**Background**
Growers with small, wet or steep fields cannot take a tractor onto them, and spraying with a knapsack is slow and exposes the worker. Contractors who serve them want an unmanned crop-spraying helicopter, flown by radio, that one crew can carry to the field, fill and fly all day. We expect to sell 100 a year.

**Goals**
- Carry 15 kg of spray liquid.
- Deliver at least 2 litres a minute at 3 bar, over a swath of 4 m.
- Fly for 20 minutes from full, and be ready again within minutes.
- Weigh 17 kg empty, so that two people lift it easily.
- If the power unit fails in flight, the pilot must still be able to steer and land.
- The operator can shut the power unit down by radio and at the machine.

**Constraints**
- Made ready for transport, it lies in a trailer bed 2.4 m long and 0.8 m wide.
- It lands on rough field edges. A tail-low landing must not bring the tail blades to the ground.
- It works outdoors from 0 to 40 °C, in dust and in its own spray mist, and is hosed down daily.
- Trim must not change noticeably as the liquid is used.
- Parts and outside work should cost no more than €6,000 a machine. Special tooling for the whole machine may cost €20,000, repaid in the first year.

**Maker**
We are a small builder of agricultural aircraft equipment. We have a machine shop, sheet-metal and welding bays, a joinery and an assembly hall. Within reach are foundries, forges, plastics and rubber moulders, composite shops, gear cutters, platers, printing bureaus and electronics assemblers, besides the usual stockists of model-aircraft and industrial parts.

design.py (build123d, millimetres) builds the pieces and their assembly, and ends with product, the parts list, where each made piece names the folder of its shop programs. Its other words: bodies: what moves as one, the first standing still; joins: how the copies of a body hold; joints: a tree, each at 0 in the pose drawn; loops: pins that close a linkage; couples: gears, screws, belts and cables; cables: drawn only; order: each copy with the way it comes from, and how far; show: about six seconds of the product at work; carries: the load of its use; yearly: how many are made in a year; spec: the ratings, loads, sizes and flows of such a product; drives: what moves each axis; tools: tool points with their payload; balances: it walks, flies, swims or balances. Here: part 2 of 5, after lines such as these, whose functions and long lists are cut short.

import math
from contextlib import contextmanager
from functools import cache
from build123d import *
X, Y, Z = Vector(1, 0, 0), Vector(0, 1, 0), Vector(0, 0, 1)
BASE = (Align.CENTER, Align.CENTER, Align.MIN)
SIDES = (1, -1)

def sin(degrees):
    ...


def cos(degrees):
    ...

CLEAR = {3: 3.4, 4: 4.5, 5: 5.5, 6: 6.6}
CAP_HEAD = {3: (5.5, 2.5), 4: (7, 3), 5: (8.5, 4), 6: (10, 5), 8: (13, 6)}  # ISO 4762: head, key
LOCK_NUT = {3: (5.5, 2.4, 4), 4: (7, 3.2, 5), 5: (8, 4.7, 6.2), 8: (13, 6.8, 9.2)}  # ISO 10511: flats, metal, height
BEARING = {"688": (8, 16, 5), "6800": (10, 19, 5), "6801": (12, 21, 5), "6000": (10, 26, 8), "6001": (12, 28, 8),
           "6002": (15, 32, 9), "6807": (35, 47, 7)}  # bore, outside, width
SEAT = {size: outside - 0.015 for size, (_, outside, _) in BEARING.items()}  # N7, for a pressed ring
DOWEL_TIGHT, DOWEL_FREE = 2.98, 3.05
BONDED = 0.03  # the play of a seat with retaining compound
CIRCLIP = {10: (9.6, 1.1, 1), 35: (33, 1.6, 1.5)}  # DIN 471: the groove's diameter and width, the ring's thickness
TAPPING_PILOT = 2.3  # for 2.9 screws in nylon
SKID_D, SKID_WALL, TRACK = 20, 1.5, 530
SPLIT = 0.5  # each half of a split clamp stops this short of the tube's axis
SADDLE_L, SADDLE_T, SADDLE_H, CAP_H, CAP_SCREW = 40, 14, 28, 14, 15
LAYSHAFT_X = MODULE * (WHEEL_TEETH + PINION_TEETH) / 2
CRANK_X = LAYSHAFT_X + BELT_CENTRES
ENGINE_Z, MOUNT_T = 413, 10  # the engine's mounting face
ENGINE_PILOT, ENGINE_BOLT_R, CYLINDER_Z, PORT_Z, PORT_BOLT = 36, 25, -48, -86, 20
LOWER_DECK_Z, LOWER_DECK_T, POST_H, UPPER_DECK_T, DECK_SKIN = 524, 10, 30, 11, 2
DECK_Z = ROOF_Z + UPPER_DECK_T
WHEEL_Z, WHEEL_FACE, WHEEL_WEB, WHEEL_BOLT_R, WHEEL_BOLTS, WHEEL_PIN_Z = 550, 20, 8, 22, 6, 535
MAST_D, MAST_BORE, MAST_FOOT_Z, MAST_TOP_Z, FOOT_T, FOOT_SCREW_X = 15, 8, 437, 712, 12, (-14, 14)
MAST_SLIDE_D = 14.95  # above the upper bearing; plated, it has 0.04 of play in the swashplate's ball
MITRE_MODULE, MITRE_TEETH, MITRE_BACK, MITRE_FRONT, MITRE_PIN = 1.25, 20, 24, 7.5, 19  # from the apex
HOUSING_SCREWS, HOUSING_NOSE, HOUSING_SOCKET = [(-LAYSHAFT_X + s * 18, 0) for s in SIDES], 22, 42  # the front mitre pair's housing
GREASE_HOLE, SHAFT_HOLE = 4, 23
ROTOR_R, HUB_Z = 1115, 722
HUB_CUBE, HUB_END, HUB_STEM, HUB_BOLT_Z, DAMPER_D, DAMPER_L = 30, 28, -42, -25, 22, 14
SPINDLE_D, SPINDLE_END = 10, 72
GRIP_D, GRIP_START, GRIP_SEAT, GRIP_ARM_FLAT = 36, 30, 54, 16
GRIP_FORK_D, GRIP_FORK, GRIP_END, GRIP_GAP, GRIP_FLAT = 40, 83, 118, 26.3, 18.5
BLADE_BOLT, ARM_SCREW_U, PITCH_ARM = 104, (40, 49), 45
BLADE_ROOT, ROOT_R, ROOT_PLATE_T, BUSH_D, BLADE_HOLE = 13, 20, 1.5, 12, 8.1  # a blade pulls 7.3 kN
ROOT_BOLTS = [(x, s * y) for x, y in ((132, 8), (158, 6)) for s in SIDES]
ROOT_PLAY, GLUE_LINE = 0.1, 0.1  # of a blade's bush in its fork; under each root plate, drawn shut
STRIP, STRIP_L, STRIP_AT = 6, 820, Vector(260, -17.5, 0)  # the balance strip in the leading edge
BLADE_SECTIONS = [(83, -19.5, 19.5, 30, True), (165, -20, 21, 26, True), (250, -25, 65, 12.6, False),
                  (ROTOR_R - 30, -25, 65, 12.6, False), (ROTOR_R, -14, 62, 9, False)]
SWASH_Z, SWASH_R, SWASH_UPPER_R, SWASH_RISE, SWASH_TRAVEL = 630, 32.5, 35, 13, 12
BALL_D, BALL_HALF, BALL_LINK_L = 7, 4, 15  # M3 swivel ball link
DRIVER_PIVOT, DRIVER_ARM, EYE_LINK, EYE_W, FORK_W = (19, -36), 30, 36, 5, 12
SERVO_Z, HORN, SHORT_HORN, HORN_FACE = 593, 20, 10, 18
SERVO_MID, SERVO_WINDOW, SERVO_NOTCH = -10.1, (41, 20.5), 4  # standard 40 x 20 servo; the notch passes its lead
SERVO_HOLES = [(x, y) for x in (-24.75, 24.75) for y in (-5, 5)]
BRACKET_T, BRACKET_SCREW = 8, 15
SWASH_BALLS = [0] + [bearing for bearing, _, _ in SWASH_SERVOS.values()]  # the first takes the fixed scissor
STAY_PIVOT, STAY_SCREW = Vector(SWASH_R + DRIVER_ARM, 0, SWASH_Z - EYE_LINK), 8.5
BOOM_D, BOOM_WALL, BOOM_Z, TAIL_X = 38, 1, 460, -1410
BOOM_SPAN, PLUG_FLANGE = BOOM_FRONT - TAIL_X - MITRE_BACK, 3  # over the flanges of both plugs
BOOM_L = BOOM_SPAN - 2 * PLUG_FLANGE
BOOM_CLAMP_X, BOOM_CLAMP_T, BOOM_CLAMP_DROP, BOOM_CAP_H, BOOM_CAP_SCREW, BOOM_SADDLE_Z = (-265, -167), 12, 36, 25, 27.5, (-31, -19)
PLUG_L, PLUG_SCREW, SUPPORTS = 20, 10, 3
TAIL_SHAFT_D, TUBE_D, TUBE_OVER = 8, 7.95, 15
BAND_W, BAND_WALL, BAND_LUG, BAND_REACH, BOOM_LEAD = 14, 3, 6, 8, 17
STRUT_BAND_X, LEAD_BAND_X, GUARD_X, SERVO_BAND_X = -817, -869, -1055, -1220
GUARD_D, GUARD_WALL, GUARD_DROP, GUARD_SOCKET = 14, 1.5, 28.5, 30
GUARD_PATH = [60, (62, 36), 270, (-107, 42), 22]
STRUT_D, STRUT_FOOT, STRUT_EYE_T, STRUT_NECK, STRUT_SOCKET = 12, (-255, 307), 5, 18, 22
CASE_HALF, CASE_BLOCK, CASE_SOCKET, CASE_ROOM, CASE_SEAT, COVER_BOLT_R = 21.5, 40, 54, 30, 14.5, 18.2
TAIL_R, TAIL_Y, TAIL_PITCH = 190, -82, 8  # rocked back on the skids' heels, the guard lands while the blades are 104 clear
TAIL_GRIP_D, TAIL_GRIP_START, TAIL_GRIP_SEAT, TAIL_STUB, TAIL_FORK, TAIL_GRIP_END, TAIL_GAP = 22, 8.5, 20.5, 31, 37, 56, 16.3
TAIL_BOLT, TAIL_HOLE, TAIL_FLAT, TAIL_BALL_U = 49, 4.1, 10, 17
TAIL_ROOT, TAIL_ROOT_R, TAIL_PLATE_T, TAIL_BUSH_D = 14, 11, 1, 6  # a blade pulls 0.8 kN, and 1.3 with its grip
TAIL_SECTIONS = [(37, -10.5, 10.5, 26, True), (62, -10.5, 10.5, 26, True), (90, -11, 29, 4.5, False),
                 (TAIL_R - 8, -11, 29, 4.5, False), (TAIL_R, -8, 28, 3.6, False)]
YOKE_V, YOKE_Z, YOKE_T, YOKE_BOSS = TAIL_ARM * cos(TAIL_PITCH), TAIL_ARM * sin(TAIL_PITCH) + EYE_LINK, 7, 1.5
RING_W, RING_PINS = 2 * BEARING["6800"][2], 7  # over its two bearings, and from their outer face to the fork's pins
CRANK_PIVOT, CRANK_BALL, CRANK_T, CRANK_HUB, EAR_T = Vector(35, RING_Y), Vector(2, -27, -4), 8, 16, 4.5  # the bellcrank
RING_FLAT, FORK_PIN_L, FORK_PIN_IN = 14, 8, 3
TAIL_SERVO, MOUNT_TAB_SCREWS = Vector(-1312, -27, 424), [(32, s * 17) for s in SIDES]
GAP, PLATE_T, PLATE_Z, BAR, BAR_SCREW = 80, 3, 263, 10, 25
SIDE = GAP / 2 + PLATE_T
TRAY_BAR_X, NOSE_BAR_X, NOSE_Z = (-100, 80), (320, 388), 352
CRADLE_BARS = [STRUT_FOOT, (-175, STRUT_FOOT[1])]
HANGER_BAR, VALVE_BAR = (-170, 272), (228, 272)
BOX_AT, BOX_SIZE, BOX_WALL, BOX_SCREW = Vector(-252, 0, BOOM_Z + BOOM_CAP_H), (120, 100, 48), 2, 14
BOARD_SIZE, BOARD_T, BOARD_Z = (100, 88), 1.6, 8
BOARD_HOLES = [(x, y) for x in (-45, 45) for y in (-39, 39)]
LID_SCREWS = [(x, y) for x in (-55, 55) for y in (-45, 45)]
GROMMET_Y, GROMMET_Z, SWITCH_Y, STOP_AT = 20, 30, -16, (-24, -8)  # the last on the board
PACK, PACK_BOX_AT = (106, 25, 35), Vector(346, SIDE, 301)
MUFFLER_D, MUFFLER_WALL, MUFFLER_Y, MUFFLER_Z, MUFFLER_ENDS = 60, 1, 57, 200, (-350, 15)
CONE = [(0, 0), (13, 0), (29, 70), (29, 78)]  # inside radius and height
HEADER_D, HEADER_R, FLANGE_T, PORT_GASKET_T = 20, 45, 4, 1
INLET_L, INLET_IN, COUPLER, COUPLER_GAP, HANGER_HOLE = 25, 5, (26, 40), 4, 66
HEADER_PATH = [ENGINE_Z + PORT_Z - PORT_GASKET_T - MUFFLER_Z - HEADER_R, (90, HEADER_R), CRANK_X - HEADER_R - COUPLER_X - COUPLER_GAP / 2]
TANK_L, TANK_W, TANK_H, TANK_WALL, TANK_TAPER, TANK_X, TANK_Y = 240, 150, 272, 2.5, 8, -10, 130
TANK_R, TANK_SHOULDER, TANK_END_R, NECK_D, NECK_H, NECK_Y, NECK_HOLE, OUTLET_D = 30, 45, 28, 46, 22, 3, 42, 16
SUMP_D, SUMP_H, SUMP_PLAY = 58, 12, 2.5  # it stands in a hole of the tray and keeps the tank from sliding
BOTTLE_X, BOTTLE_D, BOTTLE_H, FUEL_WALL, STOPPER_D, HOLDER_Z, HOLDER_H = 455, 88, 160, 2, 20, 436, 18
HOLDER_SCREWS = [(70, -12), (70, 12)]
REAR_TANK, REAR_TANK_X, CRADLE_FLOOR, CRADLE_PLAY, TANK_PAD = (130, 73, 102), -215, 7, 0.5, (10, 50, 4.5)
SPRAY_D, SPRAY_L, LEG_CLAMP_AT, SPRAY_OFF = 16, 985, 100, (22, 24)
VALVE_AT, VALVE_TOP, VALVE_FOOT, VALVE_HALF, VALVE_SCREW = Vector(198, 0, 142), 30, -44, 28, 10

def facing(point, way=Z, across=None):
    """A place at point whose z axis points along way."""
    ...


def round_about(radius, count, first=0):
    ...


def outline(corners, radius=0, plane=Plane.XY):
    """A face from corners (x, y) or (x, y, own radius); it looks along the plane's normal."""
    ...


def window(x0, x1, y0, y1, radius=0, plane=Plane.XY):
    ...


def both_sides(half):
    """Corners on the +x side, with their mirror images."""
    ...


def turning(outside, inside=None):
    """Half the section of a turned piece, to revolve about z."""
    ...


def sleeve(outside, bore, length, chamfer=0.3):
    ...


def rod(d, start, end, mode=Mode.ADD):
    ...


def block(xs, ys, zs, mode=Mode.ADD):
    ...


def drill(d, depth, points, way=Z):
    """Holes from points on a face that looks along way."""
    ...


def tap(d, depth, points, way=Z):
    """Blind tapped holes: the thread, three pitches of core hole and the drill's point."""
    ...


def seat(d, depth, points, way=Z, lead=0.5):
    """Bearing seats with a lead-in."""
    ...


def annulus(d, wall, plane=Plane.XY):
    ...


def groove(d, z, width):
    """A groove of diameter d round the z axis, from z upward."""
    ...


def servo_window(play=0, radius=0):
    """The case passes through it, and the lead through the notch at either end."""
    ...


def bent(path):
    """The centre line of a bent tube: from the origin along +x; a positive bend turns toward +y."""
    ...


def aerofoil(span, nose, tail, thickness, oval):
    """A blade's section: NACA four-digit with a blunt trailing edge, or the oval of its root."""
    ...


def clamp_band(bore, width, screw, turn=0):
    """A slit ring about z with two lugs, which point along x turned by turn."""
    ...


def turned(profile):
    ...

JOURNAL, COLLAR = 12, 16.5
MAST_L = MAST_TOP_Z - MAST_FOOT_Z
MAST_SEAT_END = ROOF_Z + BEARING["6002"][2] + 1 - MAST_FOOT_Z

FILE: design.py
MAST = ([(JOURNAL, -BEARING["6001"][2], 0.5), (JOURNAL, 0), (MAST_D, 0, 0.2), (MAST_D, MAST_SEAT_END), (MAST_SLIDE_D, MAST_SEAT_END), (MAST_SLIDE_D, MAST_L, 0.8)],
        [(MAST_BORE, -BEARING["6001"][2]), (MAST_BORE, MAST_L)])


def make_mast():
    with BuildPart() as mast:
        revolve(turning(*MAST), Axis.Z)
        drill(5, MAST_D, [(MAST_D / 2, 0, WHEEL_PIN_Z - MAST_FOOT_Z)], X)
        drill(5.1, MAST_D, [(0, MAST_D / 2, HUB_Z + HUB_BOLT_Z - MAST_FOOT_Z)], Y)
    return mast.part


# ---------------------------------------------------------------- rotor head: x along the blade, z up
STEM_D, STEM_FLAT, STEM_BORE, TEETER_BORE = 26, 12, MAST_SLIDE_D + 0.03, 15


def make_rotor_hub():
    half = HUB_CUBE / 2
    with BuildPart() as hub:
        Box(HUB_CUBE, HUB_CUBE, HUB_CUBE)
        rod(HUB_CUBE - 1, (-HUB_END, 0, 0), (HUB_END, 0, 0))
        with BuildSketch(Plane.XY.offset(HUB_STEM)) as stem:  # with flats for the bolt and a rib for the scissor
            Circle(STEM_D / 2)
            Rectangle(STEM_D, 2 * STEM_FLAT, mode=Mode.INTERSECT)
            Rectangle(2 * (DRIVER_PIVOT[0] + 4), EYE_W)
            fillet([v for v in stem.vertices() if abs(abs(v.Y) - EYE_W / 2) < 0.01 and abs(v.X) < STEM_D / 2], 3.2)
        extrude(amount=-half - HUB_STEM)
        for s in SIDES:
            block((s * half, s * HUB_END), (-half, half), (-half - 8, -half), Mode.SUBTRACT)
            seat(DAMPER_D, DAMPER_L, [(s * HUB_END, 0, 0)], X * s)
        drill(TEETER_BORE, 2 * HUB_END, [(HUB_END, 0, 0)], X)
        seat(STEM_BORE, MAST_TOP_Z - HUB_Z - HUB_STEM, [(0, 0, HUB_STEM)], -Z)
        drill(5.1, 2 * STEM_FLAT, [(0, STEM_FLAT, HUB_BOLT_Z)], Y)
        drill(DOWEL_FREE, EYE_W, [(DRIVER_PIVOT[0], EYE_W / 2, DRIVER_PIVOT[1])], Y)
        drill(5, half, [(0, 0, half)])
    return hub.part


BUTTON_H = 13
BUTTON = ([(22, 0, 0.5), (22, 10.5), (130, 11.5), (130, BUTTON_H, 0.5)], [(CLEAR[5], 0), (CLEAR[5], BUTTON_H)])
SPINDLE = [(SPINDLE_D, -SPINDLE_END + 0.1, 0.4), (SPINDLE_D, SPINDLE_END - 0.1, 0.4)]
DAMPER = ([(DAMPER_D + 0.2, 0), (DAMPER_D + 0.2, DAMPER_L)], [(SPINDLE_D - 0.1, 0), (SPINDLE_D - 0.1, DAMPER_L)])
GRIP_SPACER = ([(18, 0, 0.2), (18, 1), (12.8, 1), (12.8, GRIP_START - HUB_END)], [(10.1, 0), (10.1, GRIP_START - HUB_END)])


def make_head_button():
    return turned(BUTTON)


def make_spindle():
    with BuildPart() as spindle:
        revolve(turning(SPINDLE), Axis.Z)
        for s in SIDES:
            tap(6, 15, [(0, 0, s * SPINDLE[1][1])], Z * s)
    return spindle.part


def make_damper():  # 90 Shore A: at 41 N m it gives 0.7 of the 2.5 that the spindle has in the hub
    return turned(DAMPER)


def make_grip_spacer():
    return turned(GRIP_SPACER)


def grip_profile(outside, thrust_seat, inboard, outboard, web):
    """A grip as turned: a seat for the inboard bearing, a web, and the long seat of thrust and outboard bearing."""
    small, large, width = SEAT[inboard], SEAT[outboard], BEARING[inboard][2]
    start, end = outside[0][1], outside[-1][1]
    return (outside,
            [(small, start, -0.3), (small, start + width), (web, start + width), (web, thrust_seat), (large, thrust_seat), (large, end, -0.3)])


GRIP = grip_profile([(GRIP_D, GRIP_START, 1), (GRIP_D, GRIP_FORK - 10), (GRIP_FORK_D, GRIP_FORK - 4), (GRIP_FORK_D, GRIP_END, 1)], GRIP_SEAT, "6800", "6000", 14)


def make_blade_grip():
    """Along z; the blade bolt lies along x and the pitch arm on the +y side. The fork is wider than the bore, so its cheeks are flat."""
    r = GRIP_FORK_D / 2
    with BuildPart() as grip:
        revolve(turning(*GRIP), Axis.Z)
        block((-GRIP_GAP / 2, GRIP_GAP / 2), (-r, r), (GRIP_FORK, GRIP_END), Mode.SUBTRACT)
        for s in SIDES:
            block((s * GRIP_FLAT, s * r), (-r, r), (BLADE_BOLT - 9, GRIP_END), Mode.SUBTRACT)
        block((-r, r), (GRIP_ARM_FLAT, r), (GRIP_START, GRIP_SEAT + 2), Mode.SUBTRACT)
        drill(BLADE_HOLE, GRIP_FORK_D, [(r, 0, BLADE_BOLT)], X)
        drill(4, GRIP_ARM_FLAT, [(0, GRIP_ARM_FLAT, u) for u in ARM_SCREW_U], Y)
    return grip.part


ARM_FOOT = 5


def make_pitch_arm():
    flat, foot = GRIP_ARM_FLAT, GRIP_ARM_FLAT + ARM_FOOT
    corners = [(GRIP_SEAT + 1, flat), (GRIP_SEAT + 1, foot, 1), (32, foot, 3.5), (14, PITCH_ARM + 5, 3), (BALL_HALF, PITCH_ARM + 5, 1),
               (BALL_HALF, PITCH_ARM - 6, 1), (22, flat + 2, 3), (28, flat, 3)]
    with BuildPart() as arm:
        extrude(outline([(c[0], -c[1], *c[2:]) for c in corners]), 5, both=True)
        drill(CLEAR[4], ARM_FOOT, [(u, -foot, 0) for u in ARM_SCREW_U], -Y)
        tap(3, 8.5, [(BALL_HALF, -PITCH_ARM, 0)], -X)
    return arm.part


def blade_blank(sections, root):
    with BuildPart() as piece:
        add(Solid.make_loft([aerofoil(*row) for row in sections], ruled=True))
        block((0, sections[-1][0] + 1), (-100, 100), (-root / 2, root / 2), Mode.INTERSECT)
    return piece.part


def blade(sections, root, bolt, radius, hole):
    """Its root is round about the bolt, so that it swings and folds in the fork."""
    with BuildPart() as piece:
        add(blade_blank(sections, root))
        with BuildSketch():
            add(window(0, bolt, -2 * radius, 2 * radius))
            with Locations((bolt, 0)):
                Circle(radius, mode=Mode.SUBTRACT)
        extrude(amount=root, both=True, mode=Mode.SUBTRACT)
        drill(hole, root, [(bolt, 0, root / 2)])
    return piece.part


ROOT_BOLT_HOLE = 4.1


def strip_groove(top):
    return Solid.extrude(window(STRIP_AT.X - 2, STRIP_AT.X + STRIP_L + 2, STRIP_AT.Y - STRIP / 2 - 0.1, STRIP_AT.Y + STRIP / 2 + 0.1, 2, Plane.XY.offset(top)), -Z * BLADE_ROOT)


def make_main_blade():  # routed aircraft spruce with a brass strip and root plates
    with BuildPart() as main:
        add(blade(BLADE_SECTIONS, BLADE_ROOT, BLADE_BOLT, ROOT_R, BUSH_D + 0.1))
        add(strip_groove(STRIP_AT.Z + STRIP / 2), mode=Mode.SUBTRACT)
        drill(ROOT_BOLT_HOLE, BLADE_ROOT, [(*p, BLADE_ROOT / 2) for p in ROOT_BOLTS])
    return main.part


def make_balance_strip():  # brings the blade's centre of mass onto the pitch axis, at 28% of the chord, against flutter
    with BuildPart() as strip:
        Box(STRIP, STRIP, STRIP_L, align=BASE)
    return strip.part


def make_groove_filler():
    with BuildPart() as filler:
        add(blade_blank(BLADE_SECTIONS, BLADE_ROOT))
        add(strip_groove(STRIP_AT.Z - STRIP / 2), mode=Mode.INTERSECT)
    return filler.part


def make_root_plate():
    r = 17
    with BuildPart() as plate:
        extrude(outline([(BLADE_BOLT - r, -r, r - 0.1), (145, -r, 30), (185, -8, 5), (185, 8, 5), (145, r, 30), (BLADE_BOLT - r, r, r - 0.1)]), ROOT_PLATE_T)
        drill(BUSH_D + 0.1, ROOT_PLATE_T, [(BLADE_BOLT, 0)], -Z)
        drill(ROOT_BOLT_HOLE, ROOT_PLATE_T, ROOT_BOLTS, -Z)
    return plate.part


ROOT_STACK = BLADE_ROOT + 2 * ROOT_PLATE_T
ROOT_BUSH = sleeve(BUSH_D, BLADE_HOLE, GRIP_GAP - ROOT_PLAY)
ROOT_SPACER = sleeve(26, BUSH_D + 0.05, (GRIP_GAP - ROOT_PLAY - ROOT_STACK) / 2 - GLUE_LINE)


def make_root_bush():  # reaches from cheek to cheek, so that the bolt works in shear
    return turned(ROOT_BUSH)


def make_root_spacer():
    return turned(ROOT_SPACER)


SWASH_LUG, SPHERE_D, SPHERE_RING = 7, 25, (30, 10)  # spherical plain bearing 15 x 30 x 16
SWASH_BEARING, SPHERE_SEAT, SWASH_SLEEVE = BEARING["6807"], SPHERE_RING[0] - 0.02, -9.5
SWASH_CLIP_Z, RETAINER_T, RETAINER_SCREWS = -5.5, 1.5, round_about(27.5, 3, 30)  # a circlip locks the inner ring and a plate the outer
SWASH_SPACER = sleeve(38.5, SWASH_BEARING[0] + 0.1, -SWASH_CLIP_Z - SWASH_BEARING[2] / 2, 0.2)


def make_swash_upper():
    w, low, top = SWASH_BEARING[2] / 2, SWASH_RISE - SWASH_LUG / 2, SWASH_RISE + SWASH_LUG / 2
    reach = SWASH_UPPER_R + 4
    lug = [(12, BALL_HALF, 0), (reach, BALL_HALF, 1), (reach, BALL_HALF + 8, 3), (12, BALL_HALF + 10, 0)]
    with BuildPart() as ring:
        revolve(turning([(SWASH_BEARING[0] - BONDED, SWASH_SLEEVE), (SWASH_BEARING[0] - BONDED, w), (38.5, w), (38.5, low)]), Axis.Z)
        groove(CIRCLIP[35][0], SWASH_CLIP_Z - CIRCLIP[35][1], CIRCLIP[35][1])
        with BuildSketch(Plane.XY.offset(low)) as star:
            Circle(21)
            with PolarLocations(0, 4):
                add(outline(lug))
            fillet([v for v in star.vertices() if abs(math.hypot(v.X, v.Y) - 21) < 0.01 and abs(v.Y) > 1], 3.2)
        extrude(amount=SWASH_LUG)
        seat(SPHERE_SEAT, SPHERE_RING[1] / 2 - SWASH_SLEEVE, [(0, 0, SWASH_SLEEVE)], -Z, 0.3)
        drill(27, top, [(0, 0, top)])
        for k in (0, 90, 270):
            way = -Y.rotate(Axis.Z, k)
            drill(3, 11, [Vector(SWASH_UPPER_R, BALL_HALF, SWASH_RISE).rotate(Axis.Z, k)], way)
    return ring.part


def swash_plan():
    with BuildSketch() as plan:
        Circle(31)
        with Locations(*[Rot(0, 0, a) * Pos(SWASH_R - BALL_HALF + 5, 0) for a in SWASH_BALLS]):
            Rectangle(10, 30, mode=Mode.SUBTRACT)
    return plan.sketch


def make_swash_lower():
    flat, w = SWASH_R - BALL_HALF, SWASH_BEARING[2] / 2
    with BuildPart() as ring:
        extrude(Pos(0, 0, w) * swash_plan(), -2 * w - 1.5)
        seat(SWASH_BEARING[1] + BONDED, 2 * w, [(0, 0, w)], lead=0.3)
        drill(43, 10, [(0, 0, w)])
        drill(3, 10, [(*p, w) for p in RETAINER_SCREWS])
        for way in (X.rotate(Axis.Z, a) for a in SWASH_BALLS):
            drill(3, 8, [way * flat], way)
    return ring.part


def make_swash_retainer():
    with BuildPart() as plate:
        extrude(swash_plan(), RETAINER_T)
        drill(44, RETAINER_T, [(0, 0)], -Z)
        drill(CLEAR[3], RETAINER_T, RETAINER_SCREWS, -Z)
    return plate.part


def make_swash_spacer():
    return turned(SWASH_SPACER)


def make_servo_bracket():
    foot = DECK_Z - SERVO_Z
    with BuildPart() as bracket:
        extrude(outline([(-31, foot), (31, foot), (31, 15, 3), (-31, 15, 3)]), -BRACKET_T)
        extrude(servo_window(0.3, 2.2), -BRACKET_T, mode=Mode.SUBTRACT)
        drill(3, BRACKET_T, SERVO_HOLES)
        drill(4, 9, [(s * BRACKET_SCREW, foot, -BRACKET_T / 2) for s in SIDES], -Y)
    return bracket.part


def make_scissor_post():
    """About its pin, y up."""
    foot = DECK_Z - STAY_PIVOT.Z
    with BuildPart() as post:
        extrude(window(-12, 12, foot, foot + 6), FORK_W / 2, both=True)
        extrude(outline(both_sides([(12, foot), (12, foot + 6), (3.6, foot + 6, 2.2), (3.6, 3.6, 3.5)])), EYE_W / 2, both=True)
        drill(DOWEL_FREE, EYE_W, [(0, 0, EYE_W / 2)])
        drill(3, 6, [(s * STAY_SCREW, foot, 0) for s in SIDES], -Y)
    return post.part


def make_scissor_arm():
    slot = EYE_W / 2 + 0.1
    with BuildPart() as arm:
        extrude(window(-4, DRIVER_ARM + 4, -4, 4, 3.9), FORK_W / 2, both=True)
        extrude([window(x0, x1, -slot, slot, 2.2, Plane.XZ) for x0, x1 in ((-10, 9.5), (DRIVER_ARM - 9.5, DRIVER_ARM + 10))], 4, both=True, mode=Mode.SUBTRACT)
        drill(DOWEL_TIGHT, FORK_W, [(x, 0, FORK_W / 2) for x in (0, DRIVER_ARM)])
    return arm.part


EYE_L = 16


def make_link_eye():
    with BuildPart() as eye:
        extrude(outline([(-3.5, -3.5, 3.4), (EYE_L, -3.5), (EYE_L, 3.5), (-3.5, 3.5, 3.4)]), EYE_W / 2, both=True)
        drill(DOWEL_FREE, EYE_W, [(0, 0, EYE_W / 2)])
        tap(3, 9.5, [(EYE_L, 0, 0)], X)
    return eye.part


# ---------------------------------------------------------------- tail
def tube(d, wall, length, holes=()):
    """A tube along z with cross holes (diameter, z) along x."""
    with BuildPart() as piece:
        extrude(annulus(d, wall), length, Z)
        for size, z in holes:
            drill(size, d, [(d / 2, 0, z)], X)
    return piece.part


BOOM_SOCKET, HOUSING_SPIGOT = BOOM_D + 0.1, (SHAFT_HOLE - 0.04, 1.5)


def make_mitre_housing():
    """Sets the front mitre pair's mesh: its spigot centres it on the takeoff shaft's seat, and the boom's plug stops on the floor of its socket."""
    h, top, nose = CASE_HALF, LOWER_DECK_Z - BOOM_Z, HOUSING_NOSE
    half = [(-MITRE_BACK, h), (3 - MITRE_BACK, h, 1), (-12, 17.5, 8), (8, 17.5, 12), (nose, 4.5, 1)]
    with BuildPart() as housing:
        extrude(outline(half + [(c[0], -c[1], *c[2:]) for c in half[::-1]]), h, both=True)
        extrude(outline(both_sides([(5, -12.5, 10), (nose, -3.5, 1), (nose, 3.5, 1), (5, 12.5, 10)])), top)
        rod(HOUSING_SPIGOT[0], Z * top, Z * (top + HOUSING_SPIGOT[1]))
        extrude(window(-h, h, -h, h, 16, Plane.YZ.offset(-MITRE_BACK)), MITRE_BACK - HOUSING_SOCKET)
        drill(CASE_ROOM, h + 16, [-Z * h], -Z)
        drill(19.5, top + HOUSING_SPIGOT[1], [(0, 0)], -Z)
        seat(BOOM_SOCKET, HOUSING_SOCKET - MITRE_BACK, [-X * HOUSING_SOCKET], -X)
        drill(28, MITRE_BACK - 5, [-X * MITRE_BACK], -X)
        drill(CLEAR[4], 2 * h, [(-MITRE_BACK - PLUG_SCREW, h, 0)], Y)
        drill(GREASE_HOLE, nose, [(nose, 0, MITRE_PIN)], X)
        tap(3, 11, [(x + LAYSHAFT_X, y, top) for x, y in HOUSING_SCREWS])
    return housing.part


def make_tail_boom():
    return tube(BOOM_D, BOOM_WALL, BOOM_L, [(CLEAR[4], z - PLUG_FLANGE) for z in (PLUG_SCREW, BOOM_SPAN - PLUG_SCREW)])


TORQUE_TUBE_L, TUBE_PIN = BOOM_SPAN + 2 * TUBE_OVER, TUBE_OVER - MITRE_BACK + MITRE_PIN


def make_torque_tube():  # 8 x 1, ground so that its bearings slide to their places, where they are bonded
    return tube(TUBE_D, 1 - (TAIL_SHAFT_D - TUBE_D) / 2, TORQUE_TUBE_L, [(2.5, TUBE_PIN), (2.5, TORQUE_TUBE_L - TUBE_PIN)])


BOOM_BORE = BOOM_D - 2 * BOOM_WALL


CARRIER_D, CARRIER_SEAT = BOOM_BORE - 0.25, [(SEAT["688"], 0, -0.3), (SEAT["688"], BEARING["688"][2]), (13, BEARING["688"][2])]
BOOM_PLUG = ([(BOOM_SOCKET - 0.04, 0, 0.3), (BOOM_SOCKET - 0.04, PLUG_FLANGE), (CARRIER_D, PLUG_FLANGE), (CARRIER_D, PLUG_L, 1)], [*CARRIER_SEAT, (13, PLUG_L)])
SHAFT_SUPPORT = ([(CARRIER_D, 0, 0.5), (CARRIER_D, 11, 1)], [*CARRIER_SEAT, (13, 6.5), (31, 6.5), (31, 11)])
O_RING, SUPPORT_GROOVE = (32, 2), (32.8, 2, 2.7)  # bore and cord; diameter, start and width: the boom squeezes the ring by 20%


def make_boom_plug():
    with BuildPart() as plug:
        revolve(turning(*BOOM_PLUG), Axis.Z)
        drill(4, BOOM_BORE, [(BOOM_BORE / 2, 0, PLUG_SCREW)], X)
    return plug.part


def make_shaft_support():
    with BuildPart() as support:
        revolve(turning(*SHAFT_SUPPORT), Axis.Z)
        groove(*SUPPORT_GROOVE)
    return support.part


COVER_SCREWS = [(x, z) for x, z in round_about(COVER_BOLT_R, 4, 45)]


def make_tail_case():
    """About the tail shaft (y); the boom enters along x."""
    h = CASE_HALF
    with BuildPart() as case:
        extrude(outline([(-h, -h, 16), (CASE_BLOCK, -h), (CASE_BLOCK, h), (-h, h, 16)], plane=Plane.XZ), h, both=True)
        rod(2 * h - 1, (CASE_BLOCK, 0, 0), (CASE_SOCKET, 0, 0))
        for s in SIDES:  # ears for the bellcrank
            block((CRANK_PIVOT.X - EAR_T, CRANK_PIVOT.X + EAR_T), (-h, CRANK_PIVOT.Y - 4), (s * CRANK_HUB / 2, s * (CRANK_HUB / 2 + EAR_T)))
        drill(3, EAR_T, [CRANK_PIVOT + Z * CRANK_HUB / 2], -Z)
        drill(CLEAR[3], EAR_T, [CRANK_PIVOT - Z * CRANK_HUB / 2])
        seat(CASE_ROOM, h + CASE_SEAT, [(0, h, 0)], Y)
        drill(SEAT["688"], BEARING["688"][2], [(0, -CASE_SEAT, 0)], Y)
        drill(13, h, [(0, -h, 0)], -Y)
        seat(BOOM_SOCKET, CASE_SOCKET - MITRE_BACK, [(CASE_SOCKET, 0, 0)], X)
        drill(28, MITRE_BACK - 5, [(MITRE_BACK, 0, 0)], X)
        tap(3, 7, [(x, h, z) for x, z in COVER_SCREWS], Y)
        drill(CLEAR[4], 2 * h, [(MITRE_BACK + PLUG_SCREW, h, 0)], Y)
        tap(3, 7, [(*p, -h) for p in MOUNT_TAB_SCREWS], -Z)
    return case.part


COVER_T, COVER_SEAT = 4, MITRE_BACK - CASE_HALF
COVER = ([(CASE_ROOM - 0.04, -2, 0.3), (CASE_ROOM - 0.04, 0), (2 * CASE_HALF, 0), (2 * CASE_HALF, COVER_T, 0.5), (21, COVER_T), (21, 10.5, 1)],
         [(20, -2), (20, COVER_SEAT - 0.5), (SEAT["688"], COVER_SEAT - 0.5, -0.3), (SEAT["688"], COVER_SEAT + 5), (13, COVER_SEAT + 5),
          (13, COVER_SEAT + 6), (0, COVER_SEAT + 6), (0, 10.5)])


def make_tail_cover():
    with BuildPart() as cover:
        revolve(turning(*COVER), Axis.Z)
        drill(CLEAR[3], COVER_T, COVER_SCREWS, -Z)
    return cover.part


TAIL_SHAFT = [(TAIL_SHAFT_D, TAIL_Y - 8, 0.5), (TAIL_SHAFT_D, MITRE_BACK + 5, 0.5)]
TAIL_SPACER = sleeve(10.4, 8.1, CASE_SEAT + MITRE_FRONT, 0.2)


def make_tail_shaft():
    with BuildPart() as shaft:
        revolve(turning(TAIL_SHAFT), Axis.Z)
        drill(2.5, TAIL_SHAFT_D, [(TAIL_SHAFT_D / 2, 0, MITRE_PIN)], X)
        drill(2.5, TAIL_SHAFT_D, [(0, TAIL_SHAFT_D / 2, TAIL_Y)], Y)
    return shaft.part


def make_tail_spacer():
    return turned(TAIL_SPACER)


TAIL_HUB_D, TAIL_HUB_BORE, TAIL_HUB_TAP = 16, TAIL_SHAFT_D + 0.03, (5, 12.5)
HALF_HUB = [(TAIL_HUB_D, TAIL_GRIP_START - 1, 0.5), (10.4, TAIL_GRIP_START - 1), (10.4, TAIL_GRIP_START), (BEARING["688"][0], TAIL_GRIP_START),
            (BEARING["688"][0], TAIL_STUB - 0.1, 0.2)]
TAIL_HUB = [(p[0], -p[1], *p[2:]) for p in HALF_HUB[::-1]] + HALF_HUB


def make_tail_hub():
    with BuildPart() as hub:
        revolve(turning(TAIL_HUB), Axis.Z)
        drill(TAIL_HUB_BORE, TAIL_HUB_D, [(TAIL_HUB_D / 2, 0, 0)], X)
        drill(2.5, TAIL_HUB_D, [(0, TAIL_HUB_D / 2, 0)], Y)
        for s in SIDES:
            tap(*TAIL_HUB_TAP, [(0, 0, s * HALF_HUB[-1][1])], Z * s)
    return hub.part


TAIL_GRIP = grip_profile([(TAIL_GRIP_D, TAIL_GRIP_START, 1), (TAIL_GRIP_D, TAIL_GRIP_END, 0.5)], TAIL_GRIP_SEAT, "688", "688", 11.5)


def make_tail_grip():
    r = TAIL_GRIP_D / 2
    with BuildPart() as grip:
        revolve(turning(*TAIL_GRIP), Axis.Z)
        block((-TAIL_GAP / 2, TAIL_GAP / 2), (-r, r), (TAIL_FORK, TAIL_GRIP_END), Mode.SUBTRACT)
        for s in SIDES:
            block((s * TAIL_FLAT, s * r), (-r, r), (TAIL_BOLT - 5, TAIL_GRIP_END), Mode.SUBTRACT)
        block((-r, r), (TAIL_FLAT, r), (TAIL_GRIP_START, TAIL_BALL_U + 7), Mode.SUBTRACT)
        drill(TAIL_HOLE, TAIL_GRIP_D, [(r, 0, TAIL_BOLT)], X)
        drill(3, TAIL_FLAT, [(0, TAIL_FLAT, TAIL_BALL_U)], Y)
    return grip.part


def make_tail_blade():  # routed hardwood with a thick, plated root
    return blade(TAIL_SECTIONS, TAIL_ROOT, TAIL_BOLT, TAIL_ROOT_R, TAIL_BUSH_D + 0.1)


def make_tail_root_plate():
    r = 8.5
    with BuildPart() as plate:
        extrude(outline([(TAIL_BOLT - r, -r, r - 0.1), (70, -r, 6), (70, r, 6), (TAIL_BOLT - r, r, r - 0.1)]), TAIL_PLATE_T)
        drill(TAIL_BUSH_D + 0.1, TAIL_PLATE_T, [(TAIL_BOLT, 0)], -Z)
    return plate.part


TAIL_ROOT_BUSH = sleeve(TAIL_BUSH_D, TAIL_HOLE, TAIL_GAP - ROOT_PLAY, 0.2)


def make_tail_root_bush():
    return turned(TAIL_ROOT_BUSH)


SLIDER_NOSE, SLIDER_BORE = 2, TAIL_SHAFT_D + 0.05  # the nose takes the circlip that locks the yoke
SLIDER_L = SLIDER_NOSE + YOKE_T + YOKE_BOSS + RING_W
SLIDER = ([(10, 0, 0.2), (10, SLIDER_L), (12.6, SLIDER_L), (12.6, SLIDER_L + 1.5, 0.2)], [(SLIDER_BORE, 0), (SLIDER_BORE, SLIDER_L + 1.5)])
SLIDER_GROOVE = (CIRCLIP[10][0], SLIDER_NOSE - CIRCLIP[10][1], CIRCLIP[10][1])


def make_pitch_slider():
    with BuildPart() as slider:
        revolve(turning(*SLIDER), Axis.Z)
        groove(*SLIDER_GROOVE)
    return slider.part


YOKE_BORE = SLIDER[0][0][0] + BONDED  # a press would close the slider's thin wall onto its shaft


def make_pitch_yoke():
    u, v, slot = TAIL_BALL_U, YOKE_V, EYE_W / 2 + 0.1
    half = [(-5, -8, 5), (u - FORK_W / 2, -8, 2.2), (u - FORK_W / 2, -v - 3.5, 1), (u - slot, -v - 3.5), (u - slot, -v + 6, 2.2), (u + slot, -v + 6, 2.2),
            (u + slot, -v - 3.5), (u + FORK_W / 2, -v - 3.5, 1), (u + FORK_W / 2, -2, 4)]
    with BuildPart() as yoke:
        extrude(outline(half + [(-c[0], -c[1], *c[2:]) for c in half]), YOKE_T / 2, both=True)
        Cylinder(6.3, YOKE_T / 2 + YOKE_BOSS, align=BASE)
        drill(YOKE_BORE, YOKE_T + YOKE_BOSS, [(0, 0, YOKE_T / 2 + YOKE_BOSS)])
        for s in SIDES:
            drill(DOWEL_TIGHT, FORK_W, [(s * (u + FORK_W / 2), -s * v, 0)], X * s)
    return yoke.part


RING_SLOT_DEPTH = FORK_PIN_IN + 0.1


def make_pitch_ring():
    """The fork's two pins run in short slots on opposite sides, so that the slider is pushed along its axis."""
    with BuildPart() as ring:
        with BuildSketch(Plane.XY.offset(-RING_PINS)) as plan:
            Circle(12)
            Rectangle(8, 2 * RING_FLAT)
            fillet([v for v in plan.vertices() if 5 < abs(v.Y) < 12], 3.2)
        extrude(amount=RING_W + 1)
        seat(SEAT["6800"], RING_W, [-Z * RING_PINS], -Z, 0.3)
        drill(16, RING_W + 1, [-Z * RING_PINS], -Z)
        with BuildSketch(*[Plane(Y * s * RING_FLAT, X, Y * s) for s in SIDES]):
            SlotCenterToCenter(1.2, DOWEL_FREE)
        extrude(amount=-RING_SLOT_DEPTH, mode=Mode.SUBTRACT)
    return ring.part


FORK_TIP = RING_FLAT + FORK_PIN_L - FORK_PIN_IN


def make_bellcrank():
    """About its pivot (z): a fork that straddles the pitch ring, and an arm for the pushrod's ball."""
    x, hub, inner, ball = -CRANK_PIVOT.X, CRANK_HUB / 2 - 0.1, RING_FLAT + 0.2, CRANK_BALL
    half = [(ball.X + 4, hub), (-7, hub, 3.2), (-16, FORK_TIP, 6), (x - 4, FORK_TIP, 1), (x - 4, inner, 1), (x + 13, inner, 9)]
    with BuildPart() as crank:
        extrude(outline(half + [(c[0], -c[1], *c[2:]) for c in half[::-1]], plane=Plane.XZ), CRANK_T / 2, both=True)
        block((ball.X - 4, ball.X + 4), (0, ball.Y + BALL_HALF), (-hub, ball.Z + 4))
        drill(5.05, CRANK_HUB, [Z * CRANK_HUB / 2])
        drill(DOWEL_TIGHT, 2 * FORK_TIP, [(x, 0, FORK_TIP)])
        tap(3, 6, [ball + Y * BALL_HALF], -Y)
    return crank.part


CRANK_BUSH = sleeve(5, 3.2, CRANK_HUB, 0.2)


def make_bellcrank_bush():
    return turned(CRANK_BUSH)


def band_with_eye(turn):
    """A band for the tail boom, with an eye into which the tail servo's lead is pushed."""
    with BuildPart() as band:
        add(clamp_band(BOOM_D, BAND_W, 4, turn))
        with Locations(Location((-BOOM_LEAD, BOOM_LEAD, 0), (0, 0, 135))):
            Cylinder(3.2, BAND_W)
            Cylinder(1.6, BAND_W, mode=Mode.SUBTRACT)
            Box(4, 2, BAND_W, align=(Align.MIN, Align.CENTER, Align.CENTER), mode=Mode.SUBTRACT)
    return band.part


def make_boom_band():
    return band_with_eye(0)


def make_guard_clamp():
    """About z, x down; its lugs lie on the far side."""
    with BuildPart() as clamp:
        add(band_with_eye(90))
        extrude(window(BOOM_D / 2 + 0.5, GUARD_DROP + 10, -10, 10, 5), GUARD_SOCKET / 2, both=True)
        drill(GUARD_D + 0.2, GUARD_SOCKET, [(GUARD_DROP, 0, GUARD_SOCKET / 2)])
        drill(CLEAR[3], 20, [(GUARD_DROP, 10, 0)], Y)
    return clamp.part


def make_tail_guard():
    with BuildPart() as guard:
        sweep(annulus(GUARD_D, GUARD_WALL, Plane.YZ), bent(GUARD_PATH))
        drill(CLEAR[3], GUARD_D, [(GUARD_SOCKET / 2, 0, GUARD_D / 2)])
    return guard.part


SERVO_MOUNT_T, SERVO_SHELF_T = 6, 4


def make_tail_servo_mount():
    """About z, x down: an angle under the boom, from its band to a tab under the tail case; the servo hangs in its web between two gussets."""
    drop, y, z = BOOM_Z - TAIL_SERVO.Z, TAIL_SERVO.Y, TAIL_SERVO.X - SERVO_MID - SERVO_BAND_X
    top, under, tab = CASE_HALF, CASE_HALF + SERVO_SHELF_T, TAIL_X + MOUNT_TAB_SCREWS[0][0] - SERVO_BAND_X
    shelf = [(-10, 7), (8, 7), (8, tab + 25, 10), (21.5, tab + 8, 5), (21.5, tab - 5, 3), (-21.5, tab - 5, 3), (y, z - 34, 5), (y, z + 50, 10)]
    web = [(top, z + 48), (drop + 14, z + 33, 4), (drop + 14, z - 33, 4), (top, z - 33)]
    with BuildPart() as mount:
        add(band_with_eye(90))
        block((15, under), (-10, 8), (-7, 7))
        extrude(outline(shelf, plane=Plane.YZ.offset(top)), SERVO_SHELF_T)
        extrude(outline(web, plane=Plane.XZ.offset(-y)), -SERVO_MOUNT_T)
        for s in SIDES:
            extrude(outline([(under - 1, y + 1), (drop + 10, y + 1), (drop + 10, y + SERVO_MOUNT_T), (under - 1, -4)], plane=Plane.XY.offset(z + s * 31.5)), 1.5, both=True)
        drill(BOOM_D, 2 * BAND_W, [(0, 0, BAND_W)])
        extrude(Plane((drop, y, z), Z, Y) * servo_window(), SERVO_MOUNT_T, mode=Mode.SUBTRACT)
        drill(CLEAR[3], SERVO_MOUNT_T, [(drop + b, y, z + a) for a, b in SERVO_HOLES], -Y)
        drill(CLEAR[3], SERVO_SHELF_T, [(under, side, tab) for _, side in MOUNT_TAB_SCREWS], X)
    return mount.part


STRUT_TOP = Vector(STRUT_BAND_X, BAND_LUG + STRUT_EYE_T / 2, BOOM_Z - BOOM_D / 2 - BAND_REACH)
STRUT_BOTTOM = Vector(STRUT_FOOT[0], SIDE + STRUT_EYE_T / 2, STRUT_FOOT[1])
STRUT_SPLAY = math.degrees(math.asin((STRUT_BOTTOM - STRUT_TOP).normalized().Y))
STRUT_L = round((STRUT_BOTTOM - STRUT_TOP).length - 2 * STRUT_NECK - 0.5)


def make_strut():
    return tube(STRUT_D, 1, STRUT_L)


def make_strut_end():
    way = Vector(cos(STRUT_SPLAY), 0, sin(STRUT_SPLAY))
    with BuildPart() as end:
        extrude(outline([(-6, -6, 5.9), (STRUT_NECK - 2, -6), (STRUT_NECK - 2, 6), (-6, 6, 5.9)]), STRUT_EYE_T / 2, both=True)
        rod(STRUT_D + 4, way * (STRUT_NECK - 4), way * (STRUT_NECK + STRUT_SOCKET))
        drill(STRUT_D + 0.15, STRUT_SOCKET, [way * (STRUT_NECK + STRUT_SOCKET)], way)
        drill(CLEAR[4], STRUT_EYE_T, [(0, 0, STRUT_EYE_T / 2)])
    return end.part


# ---------------------------------------------------------------- exhaust
def make_header():
    with BuildPart() as header:
        sweep(annulus(HEADER_D, 1.5, Plane.YZ), bent(HEADER_PATH))
    return header.part


def make_header_flange():
    with BuildPart() as flange:
        extrude(window(-27, 27, -13, 13, 8), FLANGE_T)
        drill(HEADER_D + 0.2, FLANGE_T, [(0, 0)], -Z)
        drill(CLEAR[5], FLANGE_T, [(s * PORT_BOLT, 0) for s in SIDES], -Z)
    return flange.part


MUFFLER_L = MUFFLER_ENDS[1] - MUFFLER_ENDS[0]


def make_muffler_tube():
    return tube(MUFFLER_D, MUFFLER_WALL, MUFFLER_L)


def make_muffler_inlet():
    return tube(HEADER_D, 1.5, INLET_L)


def make_muffler_cone():
    t, hole = MUFFLER_WALL, HEADER_D / 2 + 0.1
    (_, _), (r0, _), (r1, z1), (_, z2) = CONE
    slope = math.degrees(math.atan2(r1 - r0, z1))
    knee, toe = t * sin(slope / 2) / cos(slope / 2), t * sin(45 - slope / 2) / cos(45 - slope / 2)
    wall = [(hole, 0), (r0, 0, 1.5), (r1, z1), (r1, z2), (r1 + t, z2), (r1 + t, z1 - knee), (r0 + toe, -t, 1.5 + t), (hole, -t)]
    with BuildPart() as cone:
        revolve(outline(wall, plane=Plane.XZ), Axis.Z)
    return cone.part


def make_muffler_baffle():
    with BuildPart() as baffle:
        Cylinder(MUFFLER_D / 2 - MUFFLER_WALL - 0.1, 1, align=BASE)
        drill(8, 1, round_about(18, 8), -Z)
    return baffle.part


TAIL_PIPE = ([(HEADER_D, -3, 0.5), (HEADER_D, 4), (13, 12), (13, 42, 0.3)], [(10.5, -3), (10.5, 42)])


def make_tail_pipe():
    return turned(TAIL_PIPE)


def make_muffler_hanger():
    drop = MUFFLER_Z - HANGER_BAR[1]
    with BuildPart() as hanger:
        with BuildSketch():
            add(outline(both_sides([(MUFFLER_Y, drop), (MUFFLER_Y, drop + 34), (35, -16, 8), (35, 6, 3)])))
            with Locations(*[(s * MUFFLER_Y, drop) for s in SIDES]):
                Circle(HANGER_HOLE / 2 + 4.5)
                Circle(HANGER_HOLE / 2, mode=Mode.SUBTRACT)
            add(outline(both_sides([(14, drop + 8), (24, -36), (24, -14)]), 5), mode=Mode.SUBTRACT)
        extrude(amount=PLATE_T)
        drill(CLEAR[4], PLATE_T, [(s * BAR_SCREW, 0) for s in SIDES], -Z)
    return hanger.part


# ---------------------------------------------------------------- tanks
def tank_section(inset, low=None):
    """Across the tank; +y is its outer side, which leans in toward the bottom."""
    w, low = TANK_W / 2 - inset, inset if low is None else low
    return [(-w, low, TANK_R - inset), (w - TANK_TAPER, low, TANK_R - inset), (w, TANK_H - inset, TANK_SHOULDER - inset), (-w, TANK_H - inset, TANK_R - inset)]


def tank_neck(d, height, inset):
    """A neck that stands on z = 0 and is blended into that face; its inside runs out at the top."""
    r, top = d / 2 - inset, height + bool(inset)
    return Solid.revolve(outline([(0, -6), (d / 2 + 2.5, -6), (d / 2 + 2.5, -inset), (r, -inset, 2 + inset), (r, top), (0, top)], plane=Plane.XZ), 360, Axis.Z)

def tank_body(inset):
    with BuildPart() as tank:
        extrude(outline(tank_section(inset), plane=Plane.YZ), TANK_L / 2 - inset, both=True)
        fillet([e for f in tank.faces().filter_by(Plane.YZ) for e in f.edges()], TANK_END_R - inset)
        r, floor = SUMP_D / 2 - inset, inset - SUMP_H
        revolve(outline([(0, floor), (r, floor, 6 - inset), (r, inset, 1 + inset), (r + 5, inset), (r + 5, inset + 2), (0, inset + 2)], plane=Plane.XZ), Axis.Z)
    return tank.part


def make_spray_tank():
    with BuildPart() as tank:
        add(tank_body(0))
        add(tank_body(TANK_WALL), mode=Mode.SUBTRACT)
        drill(OUTLET_D, 10, [(0, 0, -SUMP_H)], -Z)
        drill(NECK_HOLE, 10, [(0, NECK_Y, TANK_H)])
    return tank.part


STOPPER_NECK = 8


def bottle_body(inset):
    r, neck = BOTTLE_D / 2 - inset, STOPPER_D / 2 + FUEL_WALL - inset
    top = BOTTLE_H + STOPPER_NECK + bool(inset)
    with BuildPart() as bottle:
        revolve(outline([(0, inset), (r, inset, 10 - inset), (r, BOTTLE_H - inset, 14 - inset), (neck, BOTTLE_H - inset, 2 + inset), (neck, top), (0, top)], plane=Plane.XZ), Axis.Z)
    return bottle.part


def make_front_fuel_tank():
    with BuildPart() as tank:
        add(bottle_body(0))
        add(bottle_body(FUEL_WALL), mode=Mode.SUBTRACT)
    return tank.part


def rear_tank_body(inset):
    length, width, height = (v - 2 * inset for v in REAR_TANK)
    with BuildPart() as tank:
        Box(length, width, height)
        fillet(tank.edges(), 10 - inset)
        add(facing(X * REAR_TANK[0] / 2, X) * tank_neck(STOPPER_D + 2 * FUEL_WALL, STOPPER_NECK, inset))
    return tank.part


def make_rear_fuel_tank():
    with BuildPart() as tank:
        add(rear_tank_body(0))
        add(rear_tank_body(FUEL_WALL), mode=Mode.SUBTRACT)
    return tank.part


CRADLE_HOLES = [(x - REAR_TANK_X, s * BAR_SCREW) for x, _ in CRADLE_BARS for s in SIDES]


def make_tank_cradle():
    x, y = REAR_TANK[0] / 2 + CRADLE_PLAY, REAR_TANK[1] / 2 + CRADLE_PLAY
    with BuildPart() as cradle:
        extrude(window(-x - 2.5, x + 2.5, -y - 2.5, y + 2.5, 12), 40)
        extrude(window(-x, x, -y, y, 10, Plane.XY.offset(CRADLE_FLOOR)), 40, mode=Mode.SUBTRACT)
        extrude([window(-30, 30, -y + 4, y - 4, 6), window(-x + 6, -34, -16, 16, 6), window(34, x - 6, -16, 16, 6)], CRADLE_FLOOR, mode=Mode.SUBTRACT)
        for s in SIDES:  # room for the struts
            block((-x - 3, -x + 14), (s * 32, s * 42), (0, 15), Mode.SUBTRACT)
        drill(CLEAR[4], CRADLE_FLOOR, CRADLE_HOLES, -Z)
        drill(8, 4.5, [(*p, CRADLE_FLOOR) for p in CRADLE_HOLES])
    return cradle.part


HOLDER_FOOT = ENGINE_Z + MOUNT_T - HOLDER_Z
HOLDER_TOP = 2


def make_tank_holder():
    """A band round the front tank, on a ribbed arm that reaches back to the engine mount."""
    foot = CRANK_X + HOLDER_SCREWS[0][0] - BOTTLE_X
    with BuildPart() as holder:
        extrude(outline([(foot + 8, -19), (-36, -14), (-36, 14), (foot + 8, 19)], plane=Plane.XY.offset(HOLDER_TOP)), -3)
        block((foot + 8, -40), (-2, 2), (-HOLDER_H / 2, 0))
        block((foot + 6, foot + 10), (-19, 19), (HOLDER_FOOT, HOLDER_TOP))
        block((foot - 6, foot + 8), (-19, 19), (HOLDER_FOOT, HOLDER_FOOT + 6))
        drill(BOTTLE_D + 2, 40, [(0, 0, 20)])
        add(clamp_band(BOTTLE_D, HOLDER_H, 4))
        drill(CLEAR[4], 6, [(foot, y, HOLDER_FOOT) for _, y in HOLDER_SCREWS], -Z)
    return holder.part


# ---------------------------------------------------------------- spray booms
def make_spray_boom():
    return tube(SPRAY_D, 1, SPRAY_L, [(CLEAR[4], SADDLE_L / 2)])


def make_leg_clamp():
    """The bow's leg lies along z and the boom along x."""
    ahead, above = SPRAY_OFF
    r, t = SPRAY_D / 2 + 3, SADDLE_T / 2
    side = [(SPLIT, -t), (18, -t, 3), (ahead + r, above - 12, 10), (ahead + r, above + r, 7), (ahead - r, above + r, 7), (ahead - r, t, 5.5), (SPLIT, t)]
    with BuildPart() as clamp:
        extrude(outline(side, plane=Plane.YZ), SADDLE_L / 2, both=True)
        drill(SKID_D, 40, [(0, 0, 20)])
        drill(SPRAY_D + 0.1, SADDLE_L, [(SADDLE_L / 2, ahead, above)], X)
        tap(4, 11.5, [(s * CAP_SCREW, SPLIT, 0) for s in SIDES], -Y)
        tap(4, 26, [(0, ahead, above + r)])
        drill(CLEAR[4], r, [(0, ahead, above + r)])
    return clamp.part


def make_nozzle_band():
    with BuildPart() as band:
        add(clamp_band(SPRAY_D, BAND_W, 4))
    return band.part


VALVE_HOSE_Z = 205


def make_valve_bracket():
    drop = VALVE_AT.Z - VALVE_BAR[1]
    with BuildPart() as bracket:
        extrude(outline(both_sides([(16, drop - 7, 4), (16, -40, 20), (32, -8, 5), (32, 6, 3)])), PLATE_T)
        drill(18, PLATE_T, [(0, VALVE_HOSE_Z - VALVE_BAR[1])], -Z)
        drill(CLEAR[4], PLATE_T, [(s * BAR_SCREW, 0) for s in SIDES] + [(s * VALVE_SCREW, drop) for s in SIDES], -Z)
    return bracket.part


# ---------------------------------------------------------------- electrics
BOX_HOLES = [(BOOM_CLAMP_X[0] - BOX_AT.X, s * BOX_SCREW) for s in SIDES]
TAIL_GROMMET, GASKET_T = (20, 24), 1


def make_control_box():
    (length, width, height), w = BOX_SIZE, BOX_WALL
    with BuildPart() as box:
        extrude(window(-length / 2, length / 2, -width / 2, width / 2, 5), height - GASKET_T)
        extrude(window(-length / 2 + w, length / 2 - w, -width / 2 + w, width / 2 - w, 3, Plane.XY.offset(w)), height, mode=Mode.SUBTRACT)
        with Locations(*LID_SCREWS):
            Cylinder(4, height - GASKET_T, align=BASE)
            Cylinder(2.75, height, align=BASE)  # the lid stops on these
        with Locations(*BOARD_HOLES):
            Cylinder(3.5, BOARD_Z, align=BASE)
        drill(TAPPING_PILOT, 10, [(*p, height) for p in LID_SCREWS])
        drill(TAPPING_PILOT, BOARD_Z - 1.5, [(*p, BOARD_Z) for p in BOARD_HOLES])
        drill(CLEAR[3], w, BOX_HOLES, -Z)
        drill(20, w, [(length / 2, s * GROMMET_Y, GROMMET_Z) for s in SIDES], X)
        drill(12, w, [(-length / 2, *TAIL_GROMMET)], -X)
        drill(6.2, w, [(-length / 2, SWITCH_Y, GROMMET_Z)], -X)
    return box.part


LID_T = 2.5


def make_control_box_lid():
    length, width, _ = BOX_SIZE
    lip = BOX_WALL + 0.3
    with BuildPart() as lid:
        extrude(window(-length / 2, length / 2, -width / 2, width / 2, 5), LID_T)
        chamfer(lid.edges().group_by(Axis.Z)[-1], 1)
        for s in SIDES:  # lips that locate it
            block((-45, 45), (s * (width / 2 - lip), s * (width / 2 - lip - 1.5)), (-3, 0))
            block((s * (length / 2 - lip), s * (length / 2 - lip - 1.5)), (-35, 35), (-3, 0))
        drill(3.2, LID_T, LID_SCREWS, -Z)
    return lid.part


def make_power_board():
    with BuildPart() as board:
        extrude(window(-BOARD_SIZE[0] / 2, BOARD_SIZE[0] / 2, -BOARD_SIZE[1] / 2, BOARD_SIZE[1] / 2, 3), BOARD_T)
        drill(3.2, BOARD_T, BOARD_HOLES, -Z)
    return board.part


PACK_WALL = 2
PACK_Z = [s * (PACK[2] + PACK_WALL + 0.4) / 2 for s in SIDES]
PACK_BOX = (PACK[0] / 2 + 0.2, PACK[1] + 2 * PACK_WALL + 0.4, PACK[2] + 1.5 * PACK_WALL + 0.4)  # half length inside, width, half height
DOOR_SCREWS = [(PACK_BOX[1] + 3, z) for z in PACK_Z]


def make_battery_box():
    x, y, z = PACK_BOX
    ear = NOSE_Z - BAR / 2 - PACK_BOX_AT.Z
    with BuildPart() as box:
        block((-x - PACK_WALL, x), (0, y), (-z, z))
        extrude(window(NOSE_BAR_X[0] - PACK_BOX_AT.X - 8, NOSE_BAR_X[1] - PACK_BOX_AT.X + 8, z - 4, ear + 5, 3, Plane.XZ), -3)
        for sy, sz in DOOR_SCREWS:
            block((x - 12, x), (y - 1, sy + 4), (sz - 4, sz + 4))
        for mid in PACK_Z:
            block((-x, x), (PACK_WALL, y - PACK_WALL), (mid - PACK[2] / 2 - 0.2, mid + PACK[2] / 2 + 0.2), Mode.SUBTRACT)
            extrude(window(-x + 12, x - 20, mid - 9, mid + 9, 6, Plane.XZ.offset(-y)), PACK_WALL, mode=Mode.SUBTRACT)
            extrude(window(y / 2 - 8, y / 2 + 8, mid - 14, mid + 14, 4, Plane.YZ.offset(-x)), -PACK_WALL, mode=Mode.SUBTRACT)  # for the leads
        drill(CLEAR[4], 3, [(bar - PACK_BOX_AT.X, 3, ear) for bar in NOSE_BAR_X], Y)
        drill(4, 8, [(x, *p) for p in DOOR_SCREWS], X)  # for threaded inserts
    return box.part


def make_battery_door():
    _, y, z = PACK_BOX
    with BuildPart() as door:
        extrude(window(0, y + 7, -z, z, 2), PACK_WALL)
        drill(CLEAR[3], PACK_WALL, DOOR_SCREWS, -Z)
    return door.part


# ================================================================ bought parts, modelled to their sizes
def cap_screw(d, length):
    head, key = CAP_HEAD[d]
    with BuildPart() as screw:
        revolve(turning([(d, -length, 0.12 * d), (d, 0), (head, 0), (head, d, 0.1 * d)]), Axis.Z)
        with BuildSketch(Plane.XY.offset(d)):
            RegularPolygon(key / 2, 6, major_radius=False)
        extrude(amount=-0.55 * d, mode=Mode.SUBTRACT)
    return screw.part


def make_flange_bolt():  # ISO 4017 M5 x 12
    with BuildPart() as bolt:
        revolve(turning([(5, -12, 0.6), (5, 0)]), Axis.Z)
        with BuildSketch():
            RegularPolygon(4, 6, major_radius=False, rotation=30)
        extrude(amount=3.5)
    return bolt.part


def tapping_screw(length):
    with BuildPart() as screw:
        revolve(turning([(0.6, -length), (2.9, 2.3 - length), (2.9, 0), (5.5, 0), (5.5, 1.4), (3.6, 2.4)]), Axis.Z)
        with Locations((0, 0, 2.4)):
            Box(2.8, 0.6, 2.4, mode=Mode.SUBTRACT)
            Box(0.6, 2.8, 2.4, mode=Mode.SUBTRACT)
    return screw.part


def lock_nut(d):
    flats, metal, height = LOCK_NUT[d]
    with BuildPart() as nut:
        with BuildSketch():
            RegularPolygon(flats / 2, 6, major_radius=False)
        extrude(amount=metal)
        revolve(turning([(0.94 * flats, metal), (0.8 * flats, height)]), Axis.Z)
        drill(d, height, [(0, 0)], -Z)
    return nut.part


def ring_of(bore, outside, height):
    return turned(([(outside, 0), (outside, height)], [(bore, 0), (bore, height)]))


def make_insert():
    return turned(([(4, -5), (4, 0)], [(3, -5), (3, 0)]))


def threaded_rod(length):
    return turned(([(3, -length, 0.35), (3, 0, 0.35)],))


def dowel(d, length):
    return turned(([(d, 0, 0.3), (d, length, 0.3)],))


def spring_pin(d, length):
    with BuildPart() as pin:
        revolve(turning([(d, -length / 2, 0.08 * d), (d, length / 2, 0.08 * d)], [(0.6 * d, -length / 2), (0.6 * d, length / 2)]), Axis.Z)
        block((0, d), (-0.06 * d, 0.06 * d), (-length, length), Mode.SUBTRACT)
    return pin.part


def bearing_ring(size, outer):
    bore, outside, width = BEARING[size]
    race = bore + 0.32 * (outside - bore)
    if outer:
        return turned(([(outside, 0, 0.3), (outside, width, 0.3)], [(race + 0.5, 0), (race + 0.5, width)]))
    return turned(([(race, 0), (race, width)], [(bore, 0, -0.15), (bore, width, -0.15)]))
